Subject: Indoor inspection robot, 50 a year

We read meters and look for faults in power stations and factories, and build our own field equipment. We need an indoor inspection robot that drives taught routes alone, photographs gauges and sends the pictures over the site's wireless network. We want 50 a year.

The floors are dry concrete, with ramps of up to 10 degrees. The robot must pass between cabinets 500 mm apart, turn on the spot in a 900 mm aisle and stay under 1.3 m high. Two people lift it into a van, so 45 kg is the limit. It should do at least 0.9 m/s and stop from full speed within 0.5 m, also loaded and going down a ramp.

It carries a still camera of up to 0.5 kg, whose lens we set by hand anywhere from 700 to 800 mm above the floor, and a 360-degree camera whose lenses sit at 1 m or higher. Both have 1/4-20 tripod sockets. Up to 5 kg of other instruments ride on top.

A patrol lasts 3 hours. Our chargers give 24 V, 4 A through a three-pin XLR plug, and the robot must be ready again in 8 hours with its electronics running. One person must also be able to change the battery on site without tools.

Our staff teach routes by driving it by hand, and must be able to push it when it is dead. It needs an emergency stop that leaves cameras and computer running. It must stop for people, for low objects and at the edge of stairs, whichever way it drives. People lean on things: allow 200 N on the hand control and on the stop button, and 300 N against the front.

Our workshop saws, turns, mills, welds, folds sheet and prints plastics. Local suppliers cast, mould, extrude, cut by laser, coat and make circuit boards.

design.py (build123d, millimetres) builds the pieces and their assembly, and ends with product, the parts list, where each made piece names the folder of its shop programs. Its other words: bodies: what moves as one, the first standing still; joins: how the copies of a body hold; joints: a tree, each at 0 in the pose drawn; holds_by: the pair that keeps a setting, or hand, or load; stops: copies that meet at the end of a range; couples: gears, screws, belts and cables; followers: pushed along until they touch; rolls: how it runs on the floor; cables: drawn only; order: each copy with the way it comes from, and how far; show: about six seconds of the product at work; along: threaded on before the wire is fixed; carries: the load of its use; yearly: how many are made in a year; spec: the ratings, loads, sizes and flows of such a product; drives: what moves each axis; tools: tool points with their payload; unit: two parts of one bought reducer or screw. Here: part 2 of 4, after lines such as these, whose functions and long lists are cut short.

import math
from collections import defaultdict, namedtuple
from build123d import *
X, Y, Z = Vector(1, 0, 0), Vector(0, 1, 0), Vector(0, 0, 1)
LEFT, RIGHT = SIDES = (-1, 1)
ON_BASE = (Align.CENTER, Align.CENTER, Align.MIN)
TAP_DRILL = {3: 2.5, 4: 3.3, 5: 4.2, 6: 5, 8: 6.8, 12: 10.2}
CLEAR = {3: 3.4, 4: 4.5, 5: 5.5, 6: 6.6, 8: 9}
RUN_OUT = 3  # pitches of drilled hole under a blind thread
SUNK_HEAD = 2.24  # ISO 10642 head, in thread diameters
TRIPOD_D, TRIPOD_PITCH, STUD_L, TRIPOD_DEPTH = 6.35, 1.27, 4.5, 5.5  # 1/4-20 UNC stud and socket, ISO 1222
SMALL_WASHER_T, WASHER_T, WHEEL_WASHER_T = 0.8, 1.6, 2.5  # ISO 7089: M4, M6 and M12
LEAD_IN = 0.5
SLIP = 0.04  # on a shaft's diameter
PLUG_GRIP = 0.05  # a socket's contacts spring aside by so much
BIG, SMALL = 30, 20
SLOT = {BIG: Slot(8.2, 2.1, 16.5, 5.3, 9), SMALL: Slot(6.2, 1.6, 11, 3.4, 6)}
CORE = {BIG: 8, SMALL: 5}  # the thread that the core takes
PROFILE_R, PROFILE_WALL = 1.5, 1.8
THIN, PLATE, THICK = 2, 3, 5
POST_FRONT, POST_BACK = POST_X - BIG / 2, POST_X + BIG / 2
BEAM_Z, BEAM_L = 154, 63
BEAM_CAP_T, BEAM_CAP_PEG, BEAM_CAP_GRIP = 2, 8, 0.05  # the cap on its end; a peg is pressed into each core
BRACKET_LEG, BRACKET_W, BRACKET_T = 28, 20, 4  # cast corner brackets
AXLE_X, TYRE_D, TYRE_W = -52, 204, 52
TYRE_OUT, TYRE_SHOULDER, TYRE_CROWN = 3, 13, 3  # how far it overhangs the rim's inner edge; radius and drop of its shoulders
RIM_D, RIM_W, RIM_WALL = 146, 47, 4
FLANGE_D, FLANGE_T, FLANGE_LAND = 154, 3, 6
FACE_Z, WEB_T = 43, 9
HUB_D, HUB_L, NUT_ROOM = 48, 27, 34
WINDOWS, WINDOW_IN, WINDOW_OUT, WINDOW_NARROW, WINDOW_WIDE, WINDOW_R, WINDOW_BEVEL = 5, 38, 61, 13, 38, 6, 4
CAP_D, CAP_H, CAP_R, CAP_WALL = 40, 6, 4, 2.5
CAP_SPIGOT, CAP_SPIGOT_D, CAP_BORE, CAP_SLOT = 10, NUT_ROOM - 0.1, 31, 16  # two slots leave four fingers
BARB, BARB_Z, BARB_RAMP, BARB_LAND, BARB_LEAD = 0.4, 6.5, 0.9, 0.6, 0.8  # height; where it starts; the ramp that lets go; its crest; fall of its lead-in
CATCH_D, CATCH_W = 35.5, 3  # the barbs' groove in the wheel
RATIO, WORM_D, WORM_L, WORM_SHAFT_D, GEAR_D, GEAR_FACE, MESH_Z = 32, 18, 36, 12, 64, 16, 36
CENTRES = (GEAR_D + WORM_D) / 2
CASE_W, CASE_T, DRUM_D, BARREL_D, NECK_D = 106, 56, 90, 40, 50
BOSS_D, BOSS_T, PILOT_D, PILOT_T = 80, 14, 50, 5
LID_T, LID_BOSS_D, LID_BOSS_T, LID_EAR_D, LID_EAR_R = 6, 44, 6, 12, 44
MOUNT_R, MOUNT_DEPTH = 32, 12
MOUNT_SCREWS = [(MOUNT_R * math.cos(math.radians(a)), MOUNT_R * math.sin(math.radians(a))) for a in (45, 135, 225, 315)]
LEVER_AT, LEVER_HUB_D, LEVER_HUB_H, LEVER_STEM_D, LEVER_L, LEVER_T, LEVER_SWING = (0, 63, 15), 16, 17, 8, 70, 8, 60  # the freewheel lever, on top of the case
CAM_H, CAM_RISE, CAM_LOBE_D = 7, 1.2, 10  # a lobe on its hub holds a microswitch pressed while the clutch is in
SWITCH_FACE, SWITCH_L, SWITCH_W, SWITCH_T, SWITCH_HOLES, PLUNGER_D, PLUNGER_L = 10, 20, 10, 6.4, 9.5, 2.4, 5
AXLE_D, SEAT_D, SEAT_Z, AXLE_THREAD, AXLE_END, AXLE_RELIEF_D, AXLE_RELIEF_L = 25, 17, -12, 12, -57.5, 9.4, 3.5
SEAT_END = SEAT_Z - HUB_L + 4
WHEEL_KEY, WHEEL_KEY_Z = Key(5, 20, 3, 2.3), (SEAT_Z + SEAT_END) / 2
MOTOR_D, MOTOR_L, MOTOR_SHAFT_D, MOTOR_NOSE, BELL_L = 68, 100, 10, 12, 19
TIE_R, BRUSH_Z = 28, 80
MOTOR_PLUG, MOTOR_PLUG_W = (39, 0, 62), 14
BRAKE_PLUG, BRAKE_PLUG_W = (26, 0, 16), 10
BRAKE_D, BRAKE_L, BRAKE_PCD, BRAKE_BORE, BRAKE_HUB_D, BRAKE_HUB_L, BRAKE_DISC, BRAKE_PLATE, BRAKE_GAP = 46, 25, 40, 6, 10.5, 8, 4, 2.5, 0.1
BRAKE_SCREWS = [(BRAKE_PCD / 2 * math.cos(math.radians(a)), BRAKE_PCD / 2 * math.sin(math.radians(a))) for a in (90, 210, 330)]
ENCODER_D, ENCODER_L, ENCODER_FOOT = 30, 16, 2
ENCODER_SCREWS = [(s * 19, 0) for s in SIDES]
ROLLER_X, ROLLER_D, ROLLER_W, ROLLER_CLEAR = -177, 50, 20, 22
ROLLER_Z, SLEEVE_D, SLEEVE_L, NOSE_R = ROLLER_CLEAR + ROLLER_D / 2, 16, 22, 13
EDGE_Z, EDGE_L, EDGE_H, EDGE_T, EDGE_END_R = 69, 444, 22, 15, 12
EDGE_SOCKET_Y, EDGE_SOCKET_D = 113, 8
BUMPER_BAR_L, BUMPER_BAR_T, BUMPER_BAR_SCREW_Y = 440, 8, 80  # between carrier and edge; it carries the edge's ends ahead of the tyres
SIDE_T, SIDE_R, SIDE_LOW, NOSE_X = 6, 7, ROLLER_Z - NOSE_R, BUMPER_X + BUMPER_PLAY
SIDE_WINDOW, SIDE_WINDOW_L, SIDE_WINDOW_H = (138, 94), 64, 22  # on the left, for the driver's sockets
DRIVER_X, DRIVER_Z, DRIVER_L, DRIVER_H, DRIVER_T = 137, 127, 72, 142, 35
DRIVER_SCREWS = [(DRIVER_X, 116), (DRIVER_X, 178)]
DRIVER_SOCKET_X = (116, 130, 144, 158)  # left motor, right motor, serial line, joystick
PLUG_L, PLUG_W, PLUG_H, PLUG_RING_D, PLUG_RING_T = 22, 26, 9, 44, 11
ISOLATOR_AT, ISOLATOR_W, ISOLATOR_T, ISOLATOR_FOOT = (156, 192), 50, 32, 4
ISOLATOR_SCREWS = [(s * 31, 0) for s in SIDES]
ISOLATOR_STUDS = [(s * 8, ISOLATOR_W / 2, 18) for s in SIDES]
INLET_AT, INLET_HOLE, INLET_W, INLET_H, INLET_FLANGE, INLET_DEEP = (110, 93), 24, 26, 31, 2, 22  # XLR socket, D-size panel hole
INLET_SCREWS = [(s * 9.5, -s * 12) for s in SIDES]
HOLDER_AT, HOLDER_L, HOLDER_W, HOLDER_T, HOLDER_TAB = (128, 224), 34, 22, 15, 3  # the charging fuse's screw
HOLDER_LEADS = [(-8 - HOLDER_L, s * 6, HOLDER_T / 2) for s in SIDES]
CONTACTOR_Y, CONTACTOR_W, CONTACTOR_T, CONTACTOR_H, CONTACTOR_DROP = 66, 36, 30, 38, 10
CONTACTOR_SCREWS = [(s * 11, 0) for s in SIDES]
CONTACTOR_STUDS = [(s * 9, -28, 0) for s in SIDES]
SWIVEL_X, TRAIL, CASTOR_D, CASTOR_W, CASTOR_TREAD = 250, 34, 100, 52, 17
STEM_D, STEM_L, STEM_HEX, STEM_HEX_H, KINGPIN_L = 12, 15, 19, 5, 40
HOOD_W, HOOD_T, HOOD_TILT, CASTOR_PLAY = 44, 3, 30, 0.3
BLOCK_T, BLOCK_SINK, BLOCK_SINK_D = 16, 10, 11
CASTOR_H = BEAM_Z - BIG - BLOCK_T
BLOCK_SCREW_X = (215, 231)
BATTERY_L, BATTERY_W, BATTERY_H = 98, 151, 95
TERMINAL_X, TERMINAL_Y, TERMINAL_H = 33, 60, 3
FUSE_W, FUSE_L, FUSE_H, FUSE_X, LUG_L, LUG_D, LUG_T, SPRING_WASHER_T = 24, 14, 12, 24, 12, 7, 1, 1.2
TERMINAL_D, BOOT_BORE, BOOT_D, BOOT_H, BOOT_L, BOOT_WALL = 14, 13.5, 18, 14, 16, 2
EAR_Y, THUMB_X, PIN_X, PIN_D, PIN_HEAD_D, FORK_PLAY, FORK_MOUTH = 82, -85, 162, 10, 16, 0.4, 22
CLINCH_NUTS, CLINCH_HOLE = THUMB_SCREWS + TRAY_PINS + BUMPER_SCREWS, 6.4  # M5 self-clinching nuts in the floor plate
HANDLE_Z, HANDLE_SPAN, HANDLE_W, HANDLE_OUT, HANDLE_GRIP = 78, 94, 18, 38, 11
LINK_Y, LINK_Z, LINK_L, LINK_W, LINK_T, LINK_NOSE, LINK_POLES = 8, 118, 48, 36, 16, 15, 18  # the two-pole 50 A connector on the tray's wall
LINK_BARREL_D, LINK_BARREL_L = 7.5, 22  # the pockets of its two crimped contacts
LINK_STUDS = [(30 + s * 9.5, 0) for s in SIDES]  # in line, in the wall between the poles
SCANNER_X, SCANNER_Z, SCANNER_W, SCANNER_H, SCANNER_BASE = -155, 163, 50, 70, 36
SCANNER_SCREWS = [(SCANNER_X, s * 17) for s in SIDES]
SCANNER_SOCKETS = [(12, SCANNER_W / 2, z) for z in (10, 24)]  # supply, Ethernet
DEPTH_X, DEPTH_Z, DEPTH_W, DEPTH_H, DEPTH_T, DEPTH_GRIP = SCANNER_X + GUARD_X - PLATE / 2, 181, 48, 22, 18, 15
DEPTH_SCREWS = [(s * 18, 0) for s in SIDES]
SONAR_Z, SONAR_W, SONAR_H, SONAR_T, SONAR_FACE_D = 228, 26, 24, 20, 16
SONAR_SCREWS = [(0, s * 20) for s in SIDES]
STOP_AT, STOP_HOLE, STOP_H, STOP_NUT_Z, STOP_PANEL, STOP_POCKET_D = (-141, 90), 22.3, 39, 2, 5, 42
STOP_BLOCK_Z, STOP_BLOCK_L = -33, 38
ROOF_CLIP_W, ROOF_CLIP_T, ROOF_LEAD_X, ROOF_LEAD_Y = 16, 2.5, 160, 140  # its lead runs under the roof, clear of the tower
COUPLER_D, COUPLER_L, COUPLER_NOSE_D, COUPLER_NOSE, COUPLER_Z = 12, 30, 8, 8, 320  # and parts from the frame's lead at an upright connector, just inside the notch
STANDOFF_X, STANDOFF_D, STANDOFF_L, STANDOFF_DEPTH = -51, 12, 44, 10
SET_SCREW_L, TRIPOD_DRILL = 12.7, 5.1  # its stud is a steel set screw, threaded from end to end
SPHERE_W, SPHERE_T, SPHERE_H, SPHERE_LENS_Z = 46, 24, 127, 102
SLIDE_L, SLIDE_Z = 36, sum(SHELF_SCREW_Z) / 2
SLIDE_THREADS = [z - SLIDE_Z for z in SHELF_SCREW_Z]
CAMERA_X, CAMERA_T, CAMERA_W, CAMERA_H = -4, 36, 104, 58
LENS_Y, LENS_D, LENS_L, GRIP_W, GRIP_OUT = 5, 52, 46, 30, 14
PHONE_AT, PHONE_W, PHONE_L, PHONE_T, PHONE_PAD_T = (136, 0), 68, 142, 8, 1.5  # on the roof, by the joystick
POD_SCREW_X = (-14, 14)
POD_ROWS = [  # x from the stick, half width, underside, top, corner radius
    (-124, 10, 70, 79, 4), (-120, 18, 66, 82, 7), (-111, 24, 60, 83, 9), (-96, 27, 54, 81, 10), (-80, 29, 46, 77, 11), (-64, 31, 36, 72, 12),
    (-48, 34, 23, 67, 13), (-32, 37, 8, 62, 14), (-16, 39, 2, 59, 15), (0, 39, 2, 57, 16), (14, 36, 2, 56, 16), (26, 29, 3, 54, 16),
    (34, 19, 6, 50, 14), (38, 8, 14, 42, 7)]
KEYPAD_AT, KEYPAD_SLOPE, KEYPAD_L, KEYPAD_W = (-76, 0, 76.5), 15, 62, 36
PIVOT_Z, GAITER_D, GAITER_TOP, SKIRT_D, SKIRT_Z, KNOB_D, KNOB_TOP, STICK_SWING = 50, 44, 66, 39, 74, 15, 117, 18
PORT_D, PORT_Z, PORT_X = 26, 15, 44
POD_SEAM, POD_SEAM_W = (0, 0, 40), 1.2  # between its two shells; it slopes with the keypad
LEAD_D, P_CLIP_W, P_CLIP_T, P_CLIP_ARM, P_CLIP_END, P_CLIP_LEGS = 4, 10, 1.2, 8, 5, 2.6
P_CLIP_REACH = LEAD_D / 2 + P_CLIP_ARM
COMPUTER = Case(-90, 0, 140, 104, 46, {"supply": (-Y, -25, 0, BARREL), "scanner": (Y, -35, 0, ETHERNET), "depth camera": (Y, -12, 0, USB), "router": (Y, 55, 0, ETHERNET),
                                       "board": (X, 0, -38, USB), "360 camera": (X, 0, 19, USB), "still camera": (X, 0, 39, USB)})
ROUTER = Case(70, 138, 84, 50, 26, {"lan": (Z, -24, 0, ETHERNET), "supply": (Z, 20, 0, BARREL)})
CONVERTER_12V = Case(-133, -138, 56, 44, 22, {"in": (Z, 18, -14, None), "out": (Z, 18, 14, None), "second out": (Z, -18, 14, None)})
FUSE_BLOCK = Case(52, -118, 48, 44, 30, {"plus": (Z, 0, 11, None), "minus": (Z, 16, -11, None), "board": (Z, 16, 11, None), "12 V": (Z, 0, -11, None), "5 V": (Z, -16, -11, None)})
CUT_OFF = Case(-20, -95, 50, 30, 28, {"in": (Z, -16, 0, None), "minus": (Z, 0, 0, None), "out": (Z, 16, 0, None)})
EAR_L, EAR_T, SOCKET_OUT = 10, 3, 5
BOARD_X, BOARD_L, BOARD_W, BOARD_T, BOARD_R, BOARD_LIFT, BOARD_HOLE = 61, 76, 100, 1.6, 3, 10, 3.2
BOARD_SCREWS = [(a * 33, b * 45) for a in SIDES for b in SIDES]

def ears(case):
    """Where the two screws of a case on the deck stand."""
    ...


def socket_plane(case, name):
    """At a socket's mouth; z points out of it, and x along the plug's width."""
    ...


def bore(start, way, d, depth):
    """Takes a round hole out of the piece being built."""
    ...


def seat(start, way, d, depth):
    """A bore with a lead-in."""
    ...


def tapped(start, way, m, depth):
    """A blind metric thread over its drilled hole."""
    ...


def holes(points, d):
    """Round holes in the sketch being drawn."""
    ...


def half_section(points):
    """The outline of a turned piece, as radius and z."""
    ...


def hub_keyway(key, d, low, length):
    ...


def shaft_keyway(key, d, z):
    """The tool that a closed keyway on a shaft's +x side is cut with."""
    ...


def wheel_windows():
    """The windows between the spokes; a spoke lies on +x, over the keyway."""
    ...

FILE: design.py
def make_wheel_centre():
    """z runs outward from the hub's inner face."""
    rim, flange, land = RIM_D / 2, FLANGE_D / 2, FLANGE_D / 2 - FLANGE_LAND
    with BuildPart() as wheel:
        revolve(half_section([(0, 0), (rim - 1, 0), (rim, 1), (rim, RIM_W - FLANGE_T), (flange, RIM_W - FLANGE_T), (flange, RIM_W - 1), (flange - 1, RIM_W),
                              (land, RIM_W), (land - (RIM_W - FACE_Z), FACE_Z), (0, FACE_Z)]), Axis.Z)
        extrude(wheel_windows(), amount=FACE_Z, mode=Mode.SUBTRACT)
        face = wheel.faces().filter_by(Plane.XY).filter_by_position(Axis.Z, FACE_Z - 0.1, FACE_Z + 0.1)[0]
        chamfer([edge for wire in face.inner_wires() for edge in wire.edges()], WINDOW_BEVEL)
        with BuildSketch():  # hollow behind the spokes
            Circle(rim - RIM_WALL)
            Circle(HUB_D / 2, mode=Mode.SUBTRACT)
        extrude(amount=FACE_Z - WEB_T, mode=Mode.SUBTRACT)
        seat((0, 0, FACE_Z), -Z, NUT_ROOM, FACE_Z - HUB_L)
        bore((0, 0, FACE_Z - BARB_Z), -Z, CATCH_D, CATCH_W)
        seat((0, 0, 0), Z, SEAT_D, HUB_L)
        hub_keyway(WHEEL_KEY, SEAT_D, 0, HUB_L)
    return wheel.part


def finger_outline():
    """The hub cap's fingers from tip to root, as radius and z."""
    root, crest = CAP_SPIGOT_D / 2, CAP_SPIGOT_D / 2 + BARB
    return [(crest - BARB_LEAD, -CAP_SPIGOT), (crest, -BARB_Z - BARB_RAMP - BARB_LAND), (crest, -BARB_Z - BARB_RAMP), (root, -BARB_Z), (root, 0)]


def make_hub_cap():
    """z = 0 lies on the wheel's face. It snaps in under a thumb, and is prised out."""
    with BuildPart() as cap:
        revolve(half_section([(0, -CAP_SPIGOT), *finger_outline(), (CAP_D / 2, 0), (CAP_D / 2, CAP_H), (0, CAP_H)]), Axis.Z)
        fillet(cap.edges().filter_by(GeomType.CIRCLE).sort_by(Axis.Z)[-1], CAP_R)
        bore((0, 0, -CAP_SPIGOT), Z, CAP_BORE, CAP_SPIGOT + CAP_H - CAP_WALL)
        with BuildSketch():
            Rectangle(CAP_D, CAP_SLOT)
            Rectangle(CAP_SLOT, CAP_D)
        extrude(amount=-CAP_SPIGOT, mode=Mode.SUBTRACT)
    return cap.part


def make_castor_block():
    """Its origin is the castor's seat."""
    with BuildPart() as block:
        with BuildSketch():
            with Locations((POST_BACK - SWIVEL_X, 0)):
                RectangleRounded(BEAM_L, BIG, PLATE, align=(Align.MIN, Align.CENTER))
            holes([(0, 0)], STEM_D)  # tapped
            holes([(x - SWIVEL_X, 0) for x in BLOCK_SCREW_X], CLEAR[6])
        extrude(amount=BLOCK_T)
        for x in BLOCK_SCREW_X:
            bore((x - SWIVEL_X, 0, 0), Z, BLOCK_SINK_D, BLOCK_SINK)
    return block.part


def make_camera_standoff():
    """M6 below, 1/4-20 UNC above for the tripod stud."""
    with BuildPart() as standoff:
        Cylinder(STANDOFF_D / 2, STANDOFF_L, align=ON_BASE)
        chamfer(standoff.edges().filter_by(GeomType.CIRCLE), LEAD_IN)
        tapped((0, 0, 0), Z, 6, STANDOFF_DEPTH)
        bore((0, 0, STANDOFF_L), -Z, TRIPOD_D, STANDOFF_DEPTH)
        bore((0, 0, STANDOFF_L), -Z, TRIPOD_DRILL, STANDOFF_DEPTH + RUN_OUT * TRIPOD_PITCH)
    return standoff.part


def make_control_board():
    with BuildPart() as board:
        with BuildSketch():
            RectangleRounded(BOARD_L, BOARD_W, BOARD_R)
            holes(BOARD_SCREWS, BOARD_HOLE)
        extrude(amount=BOARD_T)
    return board.part


# ---------------------------------------------------------------- bought units


def post(start, way, d, length):
    """Adds a round boss to the piece being built."""
    with Locations(Plane(start, z_dir=way)):
        Cylinder(d / 2, length, align=ON_BASE)


def make_tyre():
    """Solid rubber, in the wheel centre's coordinates."""
    inner, outer, rim, flange, tread = -TYRE_OUT, TYRE_W - TYRE_OUT, RIM_D / 2, FLANGE_D / 2, TYRE_D / 2
    with BuildPart() as tyre:
        with BuildSketch(Plane.XZ) as section:
            with BuildLine():
                Polyline((tread - TYRE_CROWN, inner), (flange + 5, inner), (rim, 0), (rim, RIM_W - FLANGE_T), (flange, RIM_W - FLANGE_T), (flange, RIM_W - 1),
                         (flange + 5, outer), (tread - TYRE_CROWN, outer))
                ThreePointArc((tread - TYRE_CROWN, outer), (tread, (inner + outer) / 2), (tread - TYRE_CROWN, inner))
            make_face()
            fillet(section.vertices().group_by(Axis.X)[-1], TYRE_SHOULDER)
        revolve(axis=Axis.Z)
    return tyre.part


def make_gear_case():
    """Die-cast and oil-filled, with its screwed cover; the worm lies along x over the axle, and the freewheel lever's shaft stands in the tower."""
    # Its bearings and seals, and the dog clutch that the lever shifts, aren't drawn
    worm, tower = Vector(0, CENTRES, MESH_Z), Vector(LEVER_AT)
    ears = [(X * LID_EAR_R).rotate(Axis.Z, a) for a in (10, 170, 235, 305)]
    with BuildPart() as case:
        post((0, 0, -PILOT_T), Z, PILOT_D - SLIP, PILOT_T)
        chamfer(case.edges().sort_by(Axis.Z)[0], LEAD_IN)
        post((0, 0, 0), Z, BOSS_D, BOSS_T)
        post((0, 0, BOSS_T), Z, DRUM_D, CASE_T - BOSS_T)
        with BuildSketch(Plane.XY.offset(CASE_T - LID_T)):  # the cover's seam
            Circle(DRUM_D / 2)
            Circle(DRUM_D / 2 - 1, mode=Mode.SUBTRACT)
        extrude(amount=-1, mode=Mode.SUBTRACT)
        post((0, 0, CASE_T), Z, LID_BOSS_D, LID_BOSS_T)
        for ear in ears:
            post(ear + Z * BOSS_T, Z, LID_EAR_D, CASE_T - BOSS_T)
            bore(ear + Z * CASE_T, -Z, 4, 3)
        post(worm - X * CASE_W / 2, X, BARREL_D - 1, CASE_W)
        post(tower, -Y, LEVER_HUB_D, tower.Y - CENTRES + 6)
        with Locations(tower + Z * SWITCH_FACE):  # the microswitch's pad
            Box(SWITCH_L + 2, WORM_D / 2, SWITCH_W + 2, align=(Align.CENTER, Align.MAX, Align.MIN))
        bore(tower, -Y, LEVER_STEM_D + 0.1, 16)
        bore(tower - Y * 16, Y, LEVER_STEM_D + 4.2, 4.2)
        bore((0, 0, MESH_Z - GEAR_FACE / 2 - 1), Z, GEAR_D + 3 * WORM_D / 4, GEAR_FACE + 2)
        bore(worm - X * (WORM_L / 2 + 2), X, WORM_D + 6, WORM_L + 4)
        bore(worm + X * CASE_W / 2, -X, WORM_SHAFT_D + 0.1, CASE_W)
        bore((0, 0, -PILOT_T), Z, AXLE_D + 0.1, PILOT_T + CASE_T + 0.1)
        for x, y in MOUNT_SCREWS:
            tapped((x, y, 0), Z, 6, MOUNT_DEPTH)
    return case.part


def make_worm():
    """Single start, hardened and ground; z runs from its middle toward the motor."""
    # Drawn to its pitch cylinder, without the thread
    with BuildPart() as worm:
        post((0, 0, -CASE_W / 2), Z, WORM_SHAFT_D, CASE_W + BELL_L - MOTOR_NOSE)
        Cylinder(WORM_D / 2, WORM_L)
    return worm.part


def make_worm_wheel():
    """Bronze; its throat wraps the worm."""
    # Drawn to its pitch surface, without the teeth
    with BuildPart() as wheel:
        Cylinder(GEAR_D / 2 + WORM_D / 5, GEAR_FACE)
        Torus(CENTRES, WORM_D / 2 + 0.2, mode=Mode.SUBTRACT)
        bore((0, 0, -GEAR_FACE / 2), Z, AXLE_D, GEAR_FACE)
    return wheel.part


def make_axle():
    thread, relief, wheel, shaft = (d / 2 for d in (AXLE_THREAD, AXLE_RELIEF_D, SEAT_D - SLIP, AXLE_D))
    with BuildPart() as axle:
        revolve(half_section([(0, AXLE_END), (relief, AXLE_END), (thread, AXLE_END + thread - relief), (thread, SEAT_END - AXLE_RELIEF_L), (relief, SEAT_END - AXLE_RELIEF_L),
                              (relief, SEAT_END), (wheel - LEAD_IN, SEAT_END), (wheel, SEAT_END + LEAD_IN), (wheel, SEAT_Z), (shaft - LEAD_IN, SEAT_Z),
                              (shaft, SEAT_Z + LEAD_IN), (shaft, CASE_T), (0, CASE_T)]), Axis.Z)
        extrude(shaft_keyway(WHEEL_KEY, SEAT_D, WHEEL_KEY_Z), amount=WHEEL_KEY.width, mode=Mode.SUBTRACT)
    return axle.part


def make_freewheel_lever():
    """z = 0 lies on the case's tower; the handle points along +x. A lobe on each side of the hub serves the left and the right unit."""
    with BuildPart() as lever:
        Cylinder(LEVER_HUB_D / 2, LEVER_HUB_H, align=ON_BASE)
        for s in SIDES:
            post((0, s * ((LEVER_HUB_D - CAM_LOBE_D) / 2 + CAM_RISE), 0), Z, CAM_LOBE_D, CAM_H)
        with BuildSketch(Plane.XY.offset(LEVER_HUB_H)):
            with Locations((LEVER_L / 2, 0)):
                SlotOverall(LEVER_L, 8)
            with Locations((LEVER_L - 16, 0)):
                SlotOverall(32, 13)
        extrude(amount=-LEVER_T)
        post((0, 0, 0), -Z, LEVER_STEM_D, 15.9)
        post((0, 0, -15.9), Z, LEVER_STEM_D + 4, 4)
    return lever.part


def make_freewheel_switch():
    """A sealed microswitch, screwed flat on the case's pad. Its origin is on the lever's axis, and its lead leaves along +x."""
    plunger = Vector(SWITCH_FACE, 0, SWITCH_T / 2)
    with BuildPart() as switch:
        with Locations((SWITCH_FACE, 0, 0)):
            Box(SWITCH_W, SWITCH_L, SWITCH_T, align=(Align.MIN, Align.CENTER, Align.MIN))
        for s in SIDES:  # the heads of its screws
            post((SWITCH_FACE + 0.75 * SWITCH_W, s * SWITCH_HOLES / 2, SWITCH_T), Z, 3.8, 1.3)
        bore(plunger, X, PLUNGER_D + 0.1, PLUNGER_L)
        bore(plunger + X * 2, X, PLUNGER_D + 1.1, PLUNGER_L - 2)
    return switch.part


def make_switch_plunger():
    """z runs from its tip into the switch."""
    with BuildPart() as plunger:
        Cylinder(PLUNGER_D / 2, PLUNGER_L, align=ON_BASE)
        fillet(plunger.edges().sort_by(Axis.Z)[0], 1)
        post((0, 0, PLUNGER_L), -Z, PLUNGER_D + 1, 1)
    return plunger.part


def make_motor():
    """Steel shell with magnets, a bell toward the gear case, tie bolts, brush caps and a lead's plug; z runs from the shell's front to its tail."""
    with BuildPart() as motor:
        Cylinder(MOTOR_D / 2, MOTOR_L, align=ON_BASE)
        chamfer(motor.edges().filter_by(GeomType.CIRCLE), 1)
        revolve(half_section([(0, -BELL_L), (NECK_D / 2, -BELL_L), (NECK_D / 2, 5 - BELL_L), (MOTOR_D / 2, -5), (MOTOR_D / 2, 0), (0, 0)]), Axis.Z)
        for s in SIDES:
            post((0, 0, BRUSH_Z), (s, s, 0), 14, MOTOR_D / 2 + 3)
            post((s * TIE_R, 0, MOTOR_L), Z, 8, 3)
        with Locations(MOTOR_PLUG):
            Box(14, MOTOR_PLUG_W, 16)
        bore((0, 0, 10), Z, 45, MOTOR_L - 20)
        bore((0, 0, -BELL_L), Z, MOTOR_SHAFT_D + 0.1, MOTOR_L + BELL_L)
        bore((0, 0, -BELL_L), Z, WORM_SHAFT_D + 1, BELL_L)
    return motor.part


def make_armature():
    """Its nose drives the worm, its tail the brake's disc and the encoder."""
    with BuildPart() as armature:
        post((0, 0, -MOTOR_NOSE), Z, MOTOR_SHAFT_D, MOTOR_NOSE + MOTOR_L)
        post((0, 0, MOTOR_L), Z, BRAKE_BORE, BRAKE_L + ENCODER_L - 4)
        post((0, 0, 10.1), Z, 16, MOTOR_L - 20.2)
        post((0, 0, 18), Z, 44, 52)  # laminations and windings
        post((0, 0, BRUSH_Z - 6), Z, 24, 12)  # commutator
    return armature.part


def make_brake():
    """Coil body and pressure plate on three sleeves; z = 0 lies on the motor's steel end shield."""
    coil = BRAKE_DISC + BRAKE_PLATE + BRAKE_GAP
    with BuildPart() as brake:
        post((0, 0, coil), Z, BRAKE_D, BRAKE_L - coil)
        chamfer(brake.edges().sort_by(Axis.Z)[-1], LEAD_IN)
        post((0, 0, BRAKE_DISC), Z, BRAKE_D - 1, BRAKE_PLATE)
        for x, y in BRAKE_SCREWS:
            post((x, y, 0), Z, 5, coil)
            post((x, y, BRAKE_L), Z, 5, 3)
        with Locations(BRAKE_PLUG):
            Box(8, BRAKE_PLUG_W, 10)
        bore((0, 0, 0), Z, BRAKE_HUB_D + 1, BRAKE_L)
        for x, y in ENCODER_SCREWS:
            bore((x, y, BRAKE_L), -Z, 3, 6)
    return brake.part


def make_brake_disc():
    with BuildPart() as disc:
        Cylinder(BRAKE_PCD / 2 - 4, BRAKE_DISC, align=ON_BASE)
        Cylinder(BRAKE_HUB_D / 2, BRAKE_HUB_L, align=ON_BASE)
        bore((0, 0, 0), Z, BRAKE_BORE, BRAKE_HUB_L)
    return disc.part


def make_encoder():
    with BuildPart() as encoder:
        with BuildSketch():
            SlotOverall(2 * ENCODER_SCREWS[1][0] + 8, 12)
            holes(ENCODER_SCREWS, 3.2)
        extrude(amount=ENCODER_FOOT)
        Cylinder(ENCODER_D / 2, ENCODER_L, align=ON_BASE)
        with Locations((0, 0, ENCODER_L)):  # socket
            Box(8, 14, SOCKET_OUT, align=ON_BASE)
        bore((0, 0, 3), Z, ENCODER_D - 4, ENCODER_L - 5)
        bore((0, 0, 0), Z, BRAKE_BORE + 1, 3)
    return encoder.part


def make_encoder_disc():
    with BuildPart() as disc:
        post((0, 0, 3.2), Z, 13, 8.8)
        post((0, 0, 7), Z, ENCODER_D - 4.4, 0.8)
        bore((0, 0, 0), Z, BRAKE_BORE, ENCODER_L)
    return disc.part


def parallel_key(key):
    with BuildPart() as part:
        with BuildSketch():
            SlotOverall(key.length, key.width)
        extrude(amount=key.width)
        chamfer(part.edges().group_by(Axis.Z)[-1], key.width / 20)
    return part.part


def make_roller():
    """A polyurethane tread on two ball bearings; z = 0 is its middle."""
    with BuildPart() as roller:
        Cylinder(ROLLER_D / 2, ROLLER_W)
        fillet(roller.edges().filter_by(GeomType.CIRCLE), 4)
        bore((0, 0, -ROLLER_W / 2), Z, SLEEVE_D + 0.1, ROLLER_W)
        bore((0, 0, -5.1), Z, SLEEVE_D + 4.1, 10.2)
    return roller.part


def make_roller_sleeve():
    """The bearings' inner rings and their spacer, which the bolt clamps."""
    with BuildPart() as sleeve:
        Cylinder(SLEEVE_D / 2, SLEEVE_L)
        Cylinder(SLEEVE_D / 2 + 2, 10)
        bore((0, 0, -SLEEVE_L / 2), Z, 8.2, SLEEVE_L)
    return sleeve.part


def make_castor_stem():
    """The collar seats at z = 0."""
    with BuildPart() as stem:
        Cylinder(STEM_D / 2, STEM_L, align=ON_BASE)
        chamfer(stem.edges().sort_by(Axis.Z)[-1], 1)
        with BuildSketch():
            RegularPolygon(STEM_HEX / 2, 6, major_radius=False)
        extrude(amount=-STEM_HEX_H)
        post((0, 0, 0), -Z, STEM_D, KINGPIN_L)
    return stem.part


def make_castor_hood():
    axle, gap = Vector(TRAIL, 0, CASTOR_D / 2 - CASTOR_H), CASTOR_W - 2 * CASTOR_TREAD
    with BuildPart() as hood:
        with BuildSketch(Plane.XZ):
            with Locations((axle.X, axle.Z)):
                Circle(CASTOR_D / 2 + HOOD_T)
                Rectangle(2 * CASTOR_D, CASTOR_D, rotation=HOOD_TILT, align=(Align.CENTER, Align.MAX), mode=Mode.SUBTRACT)
        extrude(amount=HOOD_W / 2, both=True)
        fillet(hood.edges().filter_by(GeomType.CIRCLE), 1.5)
        post((0, 0, -STEM_HEX_H - 0.2), -Z, gap - 1, KINGPIN_L + 4)
        post(axle - Y * gap / 2, Y, 0.6 * CASTOR_D, gap)
        for s in SIDES:
            bore(axle + s * Y * gap / 2, s * Y, CASTOR_D + 2, CASTOR_TREAD)
        post(axle - Y * (CASTOR_W / 2 - 5), Y, 8, CASTOR_W - 10)
        bore((0, 0, 0), -Z, STEM_D + 0.2, KINGPIN_L + 0.2)
    return hood.part


def make_castor_wheel():
    """z runs outward from its inner face."""
    width = CASTOR_TREAD - CASTOR_PLAY
    with BuildPart() as wheel:
        Cylinder(CASTOR_D / 2, width, align=ON_BASE)
        fillet(wheel.edges().filter_by(GeomType.CIRCLE), 5)
        with BuildSketch(Plane.XY.offset(width)):  # the seam between tread and disc
            Circle(0.41 * CASTOR_D)
            Circle(0.39 * CASTOR_D, mode=Mode.SUBTRACT)
        extrude(amount=-1.5, mode=Mode.SUBTRACT)
        bore((0, 0, 0), Z, 8.2, width - 4.8)
    return wheel.part


def make_battery():
    with BuildPart() as battery:
        Box(BATTERY_L, BATTERY_W, BATTERY_H, align=ON_BASE)
        fillet(battery.edges().filter_by(Axis.Z) + battery.edges().group_by(Axis.Z)[-1], 3)
        for s in SIDES:
            post((s * TERMINAL_X, TERMINAL_Y, BATTERY_H), Z, TERMINAL_D, TERMINAL_H)
            bore((s * TERMINAL_X, TERMINAL_Y, BATTERY_H + TERMINAL_H), -Z, 5, 10)
    return battery.part


def make_battery_lug():
    """A crimped ring lug; its barrel points along +x."""
    with BuildPart() as lug:
        with BuildSketch():
            with Locations((3, 0)):
                SlotOverall(17, 11)
            holes([(0, 0)], 5.3)
        extrude(amount=LUG_T)
        post((LUG_L, 0, LUG_D / 2), -X, LUG_D, 5)
    return lug.part


def make_main_fuse():
    """Its tab is screwed straight onto the plus terminal; the insulated holder lies along +x, and its lead leaves along -y."""
    with BuildPart() as fuse:
        with BuildSketch():
            with Locations((FUSE_X / 2 - 2.75, 0)):
                SlotOverall(FUSE_X + 5.5, 11)
            holes([(0, 0)], 5.3)
        extrude(amount=LUG_T)
        with Locations((FUSE_X, 0, 0)):
            Box(FUSE_L, FUSE_W, FUSE_H, align=ON_BASE)
    return fuse.part


def make_terminal_boot():
    """z = 0 lies on the battery. It grips the post, and covers screw and lug; its snout points along +x."""
    with BuildPart() as boot:
        with BuildSketch():
            Circle(BOOT_D / 2)
            Rectangle(BOOT_L, TERMINAL_D + BOOT_WALL, align=(Align.MIN, Align.CENTER))
        extrude(amount=BOOT_H)
        fillet(boot.edges().group_by(Axis.Z)[-1], 1.5)
        bore((0, 0, 0), Z, BOOT_BORE, BOOT_H - BOOT_WALL)
        Box(BOOT_L, TERMINAL_D - BOOT_WALL, BOOT_H - BOOT_WALL, align=(Align.MIN, Align.CENTER, Align.MIN), mode=Mode.SUBTRACT)
    return boot.part


def link_nose(grip=0):
    """The connector's nose in y and z; one corner is cut off, so that it mates one way round only."""
    half, low, high = LINK_W / 2 - 2, 2 - grip, LINK_T - 2
    with BuildSketch(Plane.YZ) as nose:
        Polygon((-half, low), (half, low), (half, high - 4), (half - 4, high), (-half, high), align=None)
    return nose.sketch


def make_pack_socket():
    """z = 0 lies on the tray's wall; its mouth is at x = 0, and its leads leave along +x."""
    with BuildPart() as socket:
        Box(LINK_L, LINK_W, LINK_T, align=(Align.MIN, Align.CENTER, Align.MIN))
        extrude(link_nose(), amount=LINK_NOSE, dir=X, mode=Mode.SUBTRACT)
        for pole in SIDES:
            bore((LINK_L, pole * LINK_POLES / 2, LINK_T / 2), -X, LINK_BARREL_D, LINK_BARREL_L)
        for x, y in LINK_STUDS:
            bore((x, y, 0), Z, 3.6, LINK_T)
    return socket.part


def make_pack_plug():
    """In the socket's coordinates."""
    with BuildPart() as plug:
        Box(LINK_L - LINK_NOSE, LINK_W, LINK_T - 1, align=(Align.MAX, Align.CENTER, Align.MIN))
        with Locations((0, 0, -1)):
            Box(LINK_L, LINK_W, 2, align=(Align.MAX, Align.CENTER, Align.MIN), mode=Mode.SUBTRACT)
        extrude(link_nose(PLUG_GRIP), amount=LINK_NOSE, dir=X)
    return plug.part


def make_pack_handle():
    """A bridge handle along x, with a counterbore in each leg."""
    with BuildPart() as handle:
        with BuildSketch(Plane.XZ) as side:
            Rectangle(HANDLE_SPAN + HANDLE_W, HANDLE_OUT, align=(Align.CENTER, Align.MIN))
            fillet(side.vertices().group_by(Axis.Y)[-1], 14)
            RectangleRounded(HANDLE_SPAN - HANDLE_W, 2 * (HANDLE_OUT - HANDLE_GRIP), 8, mode=Mode.SUBTRACT)
        extrude(amount=HANDLE_W / 2, both=True)
        for s in SIDES:
            bore((s * HANDLE_SPAN / 2, 0, 0), Z, CLEAR[5], PLATE)
            bore((s * HANDLE_SPAN / 2, 0, PLATE), Z, 13, HANDLE_OUT)
    return handle.part


def make_charging_socket():
    """z = 0 lies on the panel."""
    with BuildPart() as socket:
        with BuildSketch():
            RectangleRounded(INLET_W, INLET_H, 3.5)
            holes(INLET_SCREWS, 3.2)
        extrude(amount=INLET_FLANGE)
        post((0, 0, 0), -Z, INLET_HOLE - 0.4, INLET_DEEP)
        with BuildSketch(Plane.XY.offset(INLET_FLANGE)):  # the plug's shell and its three pins
            Circle(9.7)
            Circle(7.9, mode=Mode.SUBTRACT)
            with PolarLocations(4, 3, 180, 270):
                Circle(1.3)
        extrude(amount=-15, mode=Mode.SUBTRACT)
    return socket.part


def make_charging_fuse():
    """A capped blade-fuse holder with a screw tab at its origin; both leads leave along -x."""
    with BuildPart() as holder:
        with BuildSketch():
            with Locations((-6, 0)):
                SlotOverall(24, 12)
            holes([(0, 0)], CLEAR[4])
        extrude(amount=HOLDER_TAB)
        with BuildSketch():
            with Locations((HOLDER_LEADS[0][0], 0)):
                RectangleRounded(HOLDER_L, HOLDER_W, 2, align=(Align.MIN, Align.CENTER))
        extrude(amount=HOLDER_T)
    return holder.part


def make_motor_driver():
    """z runs outward from its back, y is up."""
    with BuildPart() as driver:
        Box(DRIVER_L, DRIVER_H, DRIVER_T, align=ON_BASE)
        fillet(driver.edges().filter_by(Axis.Z) + driver.edges().group_by(Axis.Z)[-1], 3)
        with BuildSketch(*[Plane.XY.offset(DRIVER_T * k / 3) for k in (1, 2)]):  # seams of its case
            Rectangle(DRIVER_L + 2, DRIVER_H + 2)
            RectangleRounded(DRIVER_L - 2, DRIVER_H - 2, 2, mode=Mode.SUBTRACT)
        extrude(amount=1.5, mode=Mode.SUBTRACT)
        with Locations(*[(x - DRIVER_X, SIDE_WINDOW[1] - DRIVER_Z, -SIDE_T - SOCKET_OUT) for x in DRIVER_SOCKET_X]):
            Box(11, 14, SIDE_T + SOCKET_OUT, align=ON_BASE)
        for x, z in DRIVER_SCREWS:
            bore((x - DRIVER_X, z - DRIVER_Z, 0), Z, 4, 8)
    return driver.part


def make_battery_plug():
    """The driver's red supply plug with its pull ring, in the driver's coordinates."""
    front, top = -DRIVER_L / 2, DRIVER_H / 2
    with BuildPart() as plug:
        with Locations((front + PLUG_L / 2 - 2, top + PLUG_H / 2, DRIVER_T / 2)):
            Box(PLUG_L + 4, PLUG_H, PLUG_W)
        fillet(plug.edges().filter_by(Axis.Y), 3)
        with Locations(Plane((front - PLUG_RING_D / 2 + 4, top - 5, PLUG_RING_D / 2 + 1), z_dir=(-0.3, 1, 0.4))):
            Torus((PLUG_RING_D - PLUG_RING_T) / 2, PLUG_RING_T / 2)
        with Locations((0, 0, -1)):
            Box(DRIVER_L, DRIVER_H, 2 * DRIVER_T, align=ON_BASE, mode=Mode.SUBTRACT)
    return plug.part


def make_isolator():
    with BuildPart() as body:
        with BuildSketch():
            RectangleRounded(2 * ISOLATOR_SCREWS[1][0] + 12, 16, 4)
            holes(ISOLATOR_SCREWS, CLEAR[4])
        extrude(amount=ISOLATOR_FOOT)
        with BuildSketch():
            RectangleRounded(ISOLATOR_W, ISOLATOR_W, 6)
        extrude(amount=ISOLATOR_T)
        for stud in ISOLATOR_STUDS:  # under their boots
            post(stud, Y, 12, SOCKET_OUT)
        bore((0, 0, ISOLATOR_T), -Z, 12.1, 14)
        bore((0, 0, ISOLATOR_T - 14), Z, 24.2, 6.2)  # room for the contact rotor
    return body.part


def make_isolator_knob():
    with BuildPart() as knob:
        post((0, 0, ISOLATOR_T), Z, 42, 6)
        with BuildSketch(Plane.XY.offset(ISOLATOR_T + 6)):
            SlotOverall(40, 11, rotation=90)
        extrude(amount=14)
        post((0, 0, ISOLATOR_T), -Z, 12, 13.9)
        post((0, 0, ISOLATOR_T - 13.9), Z, 24, 6)
    return knob.part


def make_contactor():
    """It hangs by a flange with two screws; z runs aft from the rear rail, y is up."""
    with BuildPart() as contactor:
        with BuildSketch():
            with Locations((0, -5)):
                RectangleRounded(CONTACTOR_W + 2, 28, 4)
            holes(CONTACTOR_SCREWS, CLEAR[6])
        extrude(amount=PLATE)
        with BuildSketch():
            with Locations((0, -CONTACTOR_DROP)):
                RectangleRounded(CONTACTOR_W, CONTACTOR_H, 3, align=(Align.CENTER, Align.MAX))
        extrude(amount=CONTACTOR_T)
        for stud in CONTACTOR_STUDS:  # under their boots
            post(stud, -Z, 14, SOCKET_OUT)
    return contactor.part


def make_scanner():
    with BuildPart() as scanner:
        with BuildSketch():
            RectangleRounded(SCANNER_W, SCANNER_W, 5)
        extrude(amount=SCANNER_BASE)
        with Locations((0, 0, SCANNER_BASE)):
            Cone(SCANNER_W / 2 - 4, SCANNER_W / 2 - 2, SCANNER_H - SCANNER_BASE, align=ON_BASE)
        fillet(scanner.edges().sort_by(Axis.Z)[-1], 4)
        for foot in SCANNER_SOCKETS:
            post(foot, Y, 10, SOCKET_OUT)
        for x, y in SCANNER_SCREWS:
            bore((x - SCANNER_X, y, 0), Z, 4, 7)
    return scanner.part


def make_depth_camera():
    """z = 0 lies on its back; its socket faces -x."""
    with BuildPart() as camera:
        with BuildSketch():
            RectangleRounded(DEPTH_W, DEPTH_H, 4)
            holes(DEPTH_SCREWS, CLEAR[3])
        extrude(amount=DEPTH_T)
        for x, y in DEPTH_SCREWS:
            bore((x, y, DEPTH_T), -Z, 6.5, DEPTH_T - DEPTH_GRIP)
        for s in SIDES:  # lens and emitter
            bore((s * 7, 0, DEPTH_T), -Z, 11, 1)
        post((-DEPTH_W / 2, 0, DEPTH_T / 2), -X, 10, SOCKET_OUT)
    return camera.part


def make_rear_sensor():
    """z = 0 lies on its back, y is up, and its socket faces +x."""
    with BuildPart() as sensor:
        with BuildSketch():
            SlotOverall(2 * SONAR_SCREWS[1][1] + 12, 14, rotation=90)
            holes(SONAR_SCREWS, CLEAR[4])
        extrude(amount=EAR_T)
        with BuildSketch():
            RectangleRounded(SONAR_W, SONAR_H, 3)
        extrude(amount=SONAR_T)
        bore((0, 0, SONAR_T), -Z, SONAR_FACE_D, 1)
        post((SONAR_W / 2, 0, SONAR_T / 2), X, 8, SOCKET_OUT)
    return sensor.part


def make_contact_edge():
    """A soft switching profile along y with capped ends; x = 0 is its self-adhesive back, from which its socket stands out."""
    with BuildPart() as edge:
        with BuildSketch(Plane.XZ) as section:
            Rectangle(EDGE_T, EDGE_H, align=(Align.MAX, Align.CENTER))
            fillet(section.vertices().group_by(Axis.X)[0], 8)
        extrude(amount=EDGE_L / 2, both=True)
        with BuildSketch():
            RectangleRounded(2 * EDGE_T + 1, EDGE_L - 1, EDGE_END_R)
        extrude(amount=EDGE_H, both=True, mode=Mode.INTERSECT)
        post((0, EDGE_SOCKET_Y, 0), X, EDGE_SOCKET_D, BUMPER_BAR_T + PLATE + SOCKET_OUT)
    return edge.part


def deck_case(case, fins=0):
    """A case with a screw ear at each end."""
    with BuildPart() as part:
        with BuildSketch():
            RectangleRounded(case.length + 2 * EAR_L, 0.6 * case.width, 2)
            holes([(x - case.x, 0) for x, _ in ears(case)], CLEAR[4])
        extrude(amount=EAR_T)
        with BuildSketch():
            RectangleRounded(case.length, case.width, 4)
        extrude(amount=case.height)
        if fins:
            with Locations((0, 0, case.height)):
                with GridLocations(0, (case.width - 8) / fins, 1, fins):
                    Box(case.length, 4, 10, mode=Mode.SUBTRACT)
        for name, (*_, plug) in case.sockets.items():
            with Locations(socket_plane(case, name)):
                Box(plug.width + 1 if plug else 10, plug.height + 1 if plug else 10, 2 * SOCKET_OUT, align=(Align.CENTER, Align.CENTER, Align.MAX))
                if plug:
                    Box(plug.width - 3, plug.height - 3, SOCKET_OUT, align=(Align.CENTER, Align.CENTER, Align.MAX), mode=Mode.SUBTRACT)
    return part.part


def lead_plug(plug):
    """z = 0 lies on its socket's mouth; the lead runs down its middle."""
    with BuildPart() as part:
        with BuildSketch():
            RectangleRounded(plug.width, plug.height, 2)
        extrude(amount=plug.length)
        Box(plug.width - 3, plug.height - 3 + PLUG_GRIP, SOCKET_OUT, align=(Align.CENTER, Align.CENTER, Align.MAX))
        bore((0, 0, plug.length), -Z, plug.lead + 0.4, plug.length)
    return part.part

def make_computer():
    return deck_case(COMPUTER, fins=12)


def make_router():
    return deck_case(ROUTER)


def make_converter():
    return deck_case(CONVERTER_12V, fins=4)


def make_fuse_block():
    return deck_case(FUSE_BLOCK)


def make_cut_off():
    return deck_case(CUT_OFF)


def pod_body(inset=0):
    with BuildPart() as body:
        for x, half, low, high, radius in POD_ROWS:
            with BuildSketch(Plane((x - math.copysign(inset, x), 0, (low + high) / 2), x_dir=Y, z_dir=X)):
                RectangleRounded(2 * (half - inset), high - low - 2 * inset, radius - inset)
        loft()
    return body.part


def make_joystick_pod():
    """Its origin is on the plate, under the stick."""
    keypad = Plane(KEYPAD_AT, x_dir=X.rotate(Axis.Y, KEYPAD_SLOPE), z_dir=Z.rotate(Axis.Y, KEYPAD_SLOPE))
    with BuildPart() as seam:
        with Locations(Plane(POD_SEAM, x_dir=keypad.x_dir, z_dir=keypad.z_dir)):
            Box(400, 100, POD_SEAM_W)
        add(pod_body(inset=1), mode=Mode.SUBTRACT)
    with BuildPart() as pod:
        add(pod_body())
        add(seam.part, mode=Mode.SUBTRACT)
        with BuildSketch():  # foot
            SlotOverall(56, 34)
        extrude(amount=8)
        with BuildSketch(keypad.offset(-4)):
            RectangleRounded(KEYPAD_L, KEYPAD_W, 10)
        extrude(amount=4.5)
        with BuildSketch(keypad):  # on/off, horn, slower, faster; the battery gauge
            with Locations((-21, 0), (-7, 0), (19, -9), (19, 9)):
                SlotOverall(13, 8, rotation=90)
            with Locations((6, 0)):
                Rectangle(5, 26)
        extrude(amount=1.5)
        with BuildSketch(keypad.offset(-6)):  # display
            with Locations((KEYPAD_L / 2 + 9, 0)):
                RectangleRounded(12, 34, 2)
        extrude(amount=6)
        revolve(half_section([(0, PIVOT_Z), (GAITER_D / 2, PIVOT_Z), (GAITER_D / 2, GAITER_TOP - 5), (GAITER_D / 2 - 4, GAITER_TOP - 3), (GAITER_D / 2 - 2, GAITER_TOP),
                              (GAITER_D / 2 - 9, GAITER_TOP + 5), (0, GAITER_TOP + 5)]), Axis.Z)
        post((20, 0, PORT_Z), X, PORT_D, PORT_X - 20)  # the programming socket, under its cap
        bore((PORT_X, 0, PORT_Z), -X, 19, 2)
        with Locations((0, 0, PIVOT_Z)):  # the gimbal's room
            Sphere(7.1, mode=Mode.SUBTRACT)
            Cone(3.15, 3.15 + 24 * math.tan(math.radians(STICK_SWING)), 24, align=ON_BASE, mode=Mode.SUBTRACT)
        for x in POD_SCREW_X:
            bore((x, 0, 0), Z, 5, 9)
    return pod.part


def make_joystick_lever():
    """Its origin is the gimbal."""
    skirt, top, knob = SKIRT_Z - PIVOT_Z, KNOB_TOP - PIVOT_Z, KNOB_D / 2
    with BuildPart() as lever:
        revolve(half_section([(0, 0), (3, 0), (3, skirt + 5), (SKIRT_D / 2 - 2, skirt + 1), (SKIRT_D / 2 - 2, skirt), (SKIRT_D / 2, skirt), (SKIRT_D / 2, skirt + 7),
                              (knob + 1, skirt + 12), (knob - 1, skirt + 16), (knob, top - 12), (knob, top), (0, top)]), Axis.Z)
        fillet(lever.edges().filter_by(GeomType.CIRCLE).sort_by(Axis.Z)[-1], 5)
        Sphere(7)
    return lever.part


def make_still_camera():
    """Its origin is the tripod socket; it looks along +x."""
    with BuildPart() as camera:
        with BuildSketch():
            with Locations((0, -2)):
                RectangleRounded(CAMERA_T, CAMERA_W, 8)
            with Locations((GRIP_OUT / 2, (GRIP_W - CAMERA_W) / 2 - 2)):
                RectangleRounded(CAMERA_T + GRIP_OUT, GRIP_W, 12)
        extrude(amount=CAMERA_H)
        fillet(camera.edges().group_by(Axis.Z)[-1], 2)
        lens = Vector(CAMERA_T / 2, LENS_Y + 6, CAMERA_H / 2)
        post(lens, X, LENS_D, LENS_L / 2)
        post(lens, X, LENS_D - 6, LENS_L)
        bore(lens + X * LENS_L, -X, LENS_D - 14, 3)
        post((CAMERA_T / 2 + 2, GRIP_W / 2 - CAMERA_W / 2 - 2, CAMERA_H), Z, 12, 2)  # shutter button
        post((-4, -28, CAMERA_H), Z, 18, 3)  # mode dial
        with BuildSketch(Plane.XY.offset(CAMERA_H - 8)):  # the top cover's seam, round the grip's end
            with Locations((GRIP_OUT / 2, (GRIP_W - CAMERA_W) / 2 - 2)):
                Rectangle(CAMERA_T + GRIP_OUT + 2, GRIP_W + 2)
                RectangleRounded(CAMERA_T + GRIP_OUT - 1.2, GRIP_W - 1.2, 11.4, mode=Mode.SUBTRACT)
            with Locations((0, -2)):
                RectangleRounded(CAMERA_T - 1.2, CAMERA_W - 1.2, 7.4, mode=Mode.SUBTRACT)
        extrude(amount=0.8, mode=Mode.SUBTRACT)
        for s in SIDES:  # strap lugs
            post((-8, s * (CAMERA_W / 2 - 2) - 2, CAMERA_H - 13), s * Y, 5, 6)
        bore((0, 0, 0), Z, TRIPOD_D, TRIPOD_DEPTH)
    return camera.part


def make_sphere_camera():
    """A fisheye looks to each side; its origin is the tripod socket."""
    with BuildPart() as camera:
        with BuildSketch():
            RectangleRounded(SPHERE_W, SPHERE_T, 7)
        extrude(amount=SPHERE_H)
        fillet(camera.edges().group_by(Axis.Z)[-1], 5)
        with Locations(*[(0, s * (SPHERE_T / 2 - 13), SPHERE_LENS_Z) for s in SIDES]):
            Sphere(18, arc_size1=-90, arc_size2=90, rotation=(90, 0, 0))
        post((0, 0, SPHERE_H / 2 - 8), -Y, 10, SPHERE_T / 2 + 1)  # shutter button
        bore((0, 0, 0), Z, TRIPOD_D, TRIPOD_DEPTH)
    return camera.part


def make_phone():
    with BuildPart() as phone:
        with BuildSketch():
            RectangleRounded(PHONE_W, PHONE_L, 10)
        extrude(amount=PHONE_T)
        fillet(phone.edges().filter_by(Axis.Z, reverse=True), 2)
    return phone.part


def make_phone_pad():
    with BuildPart() as pad:
        Box(PHONE_W - 18, PHONE_L - 50, PHONE_PAD_T, align=ON_BASE)
    return pad.part


def make_stop_button():
    """For a 22.3 mm panel hole; the collar seats at z = 0."""
    with BuildPart() as body:
        Cylinder(29.5 / 2, 11, align=ON_BASE)
        post((0, 0, 0), -Z, 22, 13)
        bore((0, 0, 11), -Z, 18.3, 6)
    return body.part


def make_stop_head():
    with BuildPart() as head:
        post((0, 0, STOP_H), -Z, 40, 19)
        fillet(head.edges().sort_by(Axis.Z)[-1], 9.5)
        post((0, 0, 10), Z, 18, 10)
    return head.part


def make_stop_nut():
    with BuildPart() as nut:
        with BuildSketch(Plane.XY.offset(-STOP_NUT_Z)):
            Circle(29 / 2)
            with PolarLocations(29 / 2, 12):
                Circle(1.45, mode=Mode.SUBTRACT)
            holes([(0, 0)], 22)
        extrude(amount=-6)
    return nut.part


def make_stop_contacts():
    with BuildPart() as contacts:
        with Locations((0, 0, -16)):
            Box(29.5, 29.5, 6)
        with Locations((-5, 0, STOP_BLOCK_Z), (5, 0, STOP_BLOCK_Z)):
            Box(9.7, STOP_BLOCK_L, 28)
    return contacts.part


def coupler_nose(grip=0):
    """A flat keys it."""
    with BuildSketch() as nose:
        Circle((COUPLER_NOSE_D + grip) / 2)
        with Locations((COUPLER_NOSE_D / 2, 0)):
            Rectangle(2, COUPLER_NOSE_D, mode=Mode.SUBTRACT)
    return nose.sketch


def make_stop_socket():
    """z = 0 is its mouth."""
    with BuildPart() as socket:
        post((0, 0, 0), -Z, COUPLER_D, COUPLER_L)
        chamfer(socket.edges().filter_by(GeomType.CIRCLE), 1)
        extrude(coupler_nose(), amount=COUPLER_NOSE, dir=-Z, mode=Mode.SUBTRACT)
    return socket.part


def make_stop_plug():
    """In the socket's coordinates."""
    with BuildPart() as plug:
        post((0, 0, 0), Z, COUPLER_D, COUPLER_L)
        chamfer(plug.edges().filter_by(GeomType.CIRCLE), 1)
        extrude(coupler_nose(PLUG_GRIP), amount=COUPLER_NOSE, dir=-Z)
    return plug.part


def make_roof_clip():
    """z = 0 is its self-adhesive face; the lead runs along x."""
    middle = ROOF_CLIP_T + LEAD_D / 2
    with BuildPart() as clip:
        Box(ROOF_CLIP_W, ROOF_CLIP_W, ROOF_CLIP_T, align=ON_BASE)
        post((-P_CLIP_W / 2, 0, middle), X, LEAD_D + 2 * P_CLIP_T, P_CLIP_W)
        bore((-P_CLIP_W / 2, 0, middle + 0.1), X, LEAD_D + 0.1, P_CLIP_W)
    return clip.part


def make_corner_bracket():
    """Die-cast; its legs lie along x and y."""
    with BuildPart() as bracket:
        with BuildSketch():
            Polygon((0, 0), (BRACKET_LEG, 0), (BRACKET_LEG, BRACKET_T), (BRACKET_T, BRACKET_LEG), (0, BRACKET_LEG), align=None)
        extrude(amount=BRACKET_W / 2, both=True)
        with Locations((BRACKET_T, BRACKET_T, 0)):
            Box(BRACKET_LEG, BRACKET_LEG, BRACKET_W - 5, align=(Align.MIN, Align.MIN, Align.CENTER), mode=Mode.SUBTRACT)
        bore((BIG / 2, 0, 0), Y, CLEAR[6], BRACKET_T)
        bore((0, BIG / 2, 0), X, CLEAR[6], BRACKET_T)
    return bracket.part


def make_beam_cap():
    """z = 0 lies on the profile's end."""
    with BuildPart() as cap:
        with BuildSketch():
            RectangleRounded(2 * BIG, BIG, PROFILE_R)
        extrude(amount=BEAM_CAP_T)
        for s in SIDES:
            post((s * BIG / 2, 0, 0), -Z, TAP_DRILL[CORE[BIG]] + BEAM_CAP_GRIP, BEAM_CAP_PEG)
        chamfer(cap.edges().group_by(Axis.Z)[0] + cap.edges().group_by(Axis.Z)[-1], LEAD_IN)
    return cap.part


def p_clip(d):
    """Closed; what it holds runs along y over the origin, the screw stands on +x."""
    middle, reach = d / 2 + P_CLIP_T, d / 2 + P_CLIP_ARM
    with BuildPart() as clip:
        with BuildSketch(Plane.XZ):
            Rectangle(reach + P_CLIP_END, P_CLIP_LEGS, align=(Align.MIN, Align.MIN))
            with Locations((0, middle)):
                Circle(middle)
            holes([(0, middle)], d)
        extrude(amount=P_CLIP_W / 2, both=True)
        fillet(clip.edges().filter_by(Axis.Z).group_by(Axis.X)[-1], 4)
        bore((reach, 0, 0), Z, 4.4, P_CLIP_LEGS)
    return clip.part


def grommet(hole, panel):
    """The panel's top lies on z = 0."""
    r, wall, lip = hole / 2, 2, 1.5
    with BuildPart() as part:
        revolve(half_section([(r - wall, wall), (r + lip, wall), (r + lip, 0), (r, 0), (r, -panel), (r + lip, -panel), (r, -panel - wall), (r - wall, -panel - wall)]), Axis.Z)
    return part.part


# ---------------------------------------------------------------- fasteners; a screw bears on z = 0 and points down

HEADS = {  # diameter and height
    "ISO4762": {3: (5.5, 3), 4: (7, 4), 5: (8.5, 5), 6: (10, 6), 8: (13, 8)},
    "ISO7380": {3: (5.7, 1.65), 4: (7.6, 2.2), 5: (9.5, 2.75), 6: (10.5, 3.3), 8: (14, 4.4)}}


def screw(standard, m, length):
    r, tip = m / 2, min(0.12 * m, 0.6)
    shank = [(0, -length), (r - tip, -length), (r, tip - length)]
    if standard == "ISO10642":
        top, head = 0, [(r, r - SUNK_HEAD * r), (SUNK_HEAD * r, 0)]
    else:
        d, top = HEADS[standard][m]
        crown = [(d / 2, 0.9 * top), (0.45 * d, top)] if standard == "ISO4762" else [(d / 2, 0.15 * top), (0.45 * d, 0.4 * top), (0.2 * d, top)]
        head = [(r, 0), (d / 2, 0), *crown]
    with BuildPart() as part:
        revolve(half_section([*shank, *head, (0, top)]), Axis.Z)
        with BuildSketch(Plane.XY.offset(top)):
            RegularPolygon((0.4 if standard == "ISO4762" else 0.3) * m, 6, major_radius=False)
        extrude(amount=-0.35 * m, mode=Mode.SUBTRACT)
    return part.part


def make_tripod_screw():
    with BuildPart() as part:
        Cylinder(6, 4, align=ON_BASE)
        post((0, 0, 0), -Z, TRIPOD_D, 8)
        with Locations((0, 0, 4)):
            Box(12, 1.6, 3, mode=Mode.SUBTRACT)
    return part.part


def make_tripod_stud():
    """z = 0 is its top."""
    with BuildPart() as stud:
        post((0, 0, 0), -Z, TRIPOD_D, SET_SCREW_L)
        chamfer(stud.edges().filter_by(GeomType.CIRCLE), LEAD_IN)
        with BuildSketch():
            RegularPolygon(TRIPOD_D / 4, 6, major_radius=False)
        extrude(amount=-3, mode=Mode.SUBTRACT)
    return stud.part


def lock_nut(m, flats, height, collar):
    with BuildPart() as nut:
        with BuildSketch():
            RegularPolygon(flats / 2, 6, major_radius=False)
        extrude(amount=height)
        Cylinder(0.47 * flats, collar, align=ON_BASE)
        bore((0, 0, 0), Z, m, collar)
    return nut.part


def washer(inside, outside, thickness):
    with BuildPart() as part:
        Cylinder(outside / 2, thickness, align=ON_BASE)
        bore((0, 0, 0), Z, inside, thickness)
    return part.part


SlotNut = namedtuple("SlotNut", "length width thickness bevel neck rib ball")
SLOT_NUT = {BIG: SlotNut(15, 13.5, 5.5, 2.5, 7.8, 1.6, 3.5), SMALL: SlotNut(12, 9.5, 3.4, 1.6, 5.8, 1.3, 2.5)}


def slot_block(cell, m, length, threads):
    """Its shoulders bear on the lips at z = 0, and its rib keeps it from turning; the slot runs along x.
    A sprung ball presses on the slot's floor, so that it stays where it is set, in upright slots too."""
    _, width, thickness, bevel, neck, rib, ball = SLOT_NUT[cell]
    with BuildPart() as nut:
        Box(length, width, thickness, align=(Align.CENTER, Align.CENTER, Align.MAX))
        chamfer(nut.edges().filter_by(Axis.X).group_by(Axis.Z)[0], bevel)
        Box(length, neck, rib, align=ON_BASE)
        with Locations(((length - ball) / 2 - 0.4 if len(threads) == 1 else 0, 0, SLOT[cell].lip - SLOT[cell].depth + ball / 2)):
            Sphere(ball / 2)
        for x in threads:
            bore((x, 0, rib), -Z, m, rib + thickness)
    return nut.part


def ball_nut(cell, m):
    return slot_block(cell, m, SLOT_NUT[cell].length, [0])


def make_slide_block():
    return slot_block(BIG, 6, SLIDE_L, SLIDE_THREADS)


def clinch_stud(m, length):
    """z = 0 is flush with the sheet's far face."""
    with BuildPart() as stud:
        Cylinder(m / 2, length, align=ON_BASE)
        chamfer(stud.edges().sort_by(Axis.Z)[-1], 0.12 * m)
    return stud.part


def make_tray_pin():
    """A shoulder screw; its shoulder stands on z = 0."""
    with BuildPart() as pin:
        post((0, 0, PLATE), Z, PIN_HEAD_D, 4)
        chamfer(pin.edges().filter_by(GeomType.CIRCLE), 1)
        post((0, 0, 0), Z, PIN_D, PLATE)
        post((0, 0, 0), -Z, 5, 6)
        with BuildSketch(Plane.XY.offset(PLATE + 4)):
            RegularPolygon(2, 6, major_radius=False)
        extrude(amount=-3, mode=Mode.SUBTRACT)
    return pin.part


def make_thumb_screw():
    with BuildPart() as part:
        post((0, 0, 7.5), Z, 20, 4)
        chamfer(part.edges().filter_by(GeomType.CIRCLE), 0.5)
        post((0, 0, 0), Z, 10, 7.5)
        post((0, 0, 0), -Z, 5, 8)
    return part.part


def make_camera_knob():
    """Its collar keeps the head clear of the guide screw above."""
    with BuildPart() as knob:
        post((0, 0, 5), Z, 25, 10)
        chamfer(knob.edges().filter_by(GeomType.CIRCLE), 1)
        post((0, 0, 0), Z, 12, 5)
        post((0, 0, 0), -Z, 6, 10)
    return knob.part


def make_clinch_nut():
    with BuildPart() as nut:
        Cylinder(8.7 / 2, 2, align=ON_BASE)
        post((0, 0, 0), -Z, CLINCH_HOLE, 0.9)
        bore((0, 0, 2), -Z, 5, 2.9)
    return nut.part


def make_board_standoff():
    with BuildPart() as standoff:
        with BuildSketch():
            RegularPolygon(5.5 / 2, 6, major_radius=False, rotation=30)
        extrude(amount=BOARD_LIFT)
        post((0, 0, 0), -Z, 2.35, 0.75)  # undercut
        post((0, 0, -0.75), -Z, 3, 5.25)
        bore((0, 0, BOARD_LIFT), -Z, 3, 6)
    return standoff.part


# ---------------------------------------------------------------- where the copies stand, in the order of assembly

PLACES = defaultdict(list)
AWAY = 600  # far enough to be clear of what is there


def at(origin, z=Z, x=None):
    return Location(Plane(origin, x_dir=x, z_dir=z))


def copies(piece, *places):
    """Notes where copies of a piece stand, and gives their names."""
    first = len(PLACES[piece]) + 1
    PLACES[piece].extend(places)
    return [f"{piece}-{k}" for k in range(first, first + len(places))]


def placed(piece, shape):
    return [place * shape for place in PLACES[piece]]


def put(names, way=None, travel=AWAY):
    return {"put": names} if way is None else {"put": names, "from": list(way), "travel": travel}


def group(name, steps, way, travel=AWAY):
    """Built aside, then put in as one."""
    return [{"group": name, "steps": steps}, put([f"@{name}"], way, travel)]


def screws(size, points, way):
    """Their heads bear at the points and face that way."""
    return put(copies(size, *[at(point, way) for point in points]), way, int(size.split("x")[-1]) + 10)


def slot_nuts(cell, m, points, face, end):
    """Under these points of a profile's face; they slide in from one end, are set by a gauge, and stay there by their balls."""
    return put(copies(f"Slot nut {cell} M{m}", *[at(Vector(point) - face * SLOT[cell].lip, face, end) for point in points]), end)


def on(frame, points, z=0):
    """Points of a plan, at height z in that frame."""
    return [(frame * Pos(x, y, z)).position for x, y in points]


def level(points, z):
    return [(x, y, z) for x, y in points]


def key_place(shaft, key, d, z):
    return shaft * at((d / 2 - key.in_shaft, 0, z), X, Z)


def washered(m, size, points, way):
    """Screws over washers that lie at the points."""
    return [put(copies(f"Washer M{m}", *[at(point, way) for point in points]), way, 20),
            screws(size, [Vector(point) + way * (WASHER_T if m == 6 else SMALL_WASHER_T) for point in points], way)]


def clip_steps(points, face, end, toward):
    """P-clips at these points of a profile's slot; each points from its lead toward its screw."""
    return [slot_nuts(BIG, 4, points, face, end),
            put(copies("P-clip", *[at(Vector(point) - toward * P_CLIP_REACH, face, toward) for point in points]), face, 20),
            *washered(4, "Button screw M4x10", [Vector(point) + face * P_CLIP_LEGS for point in points], face)]
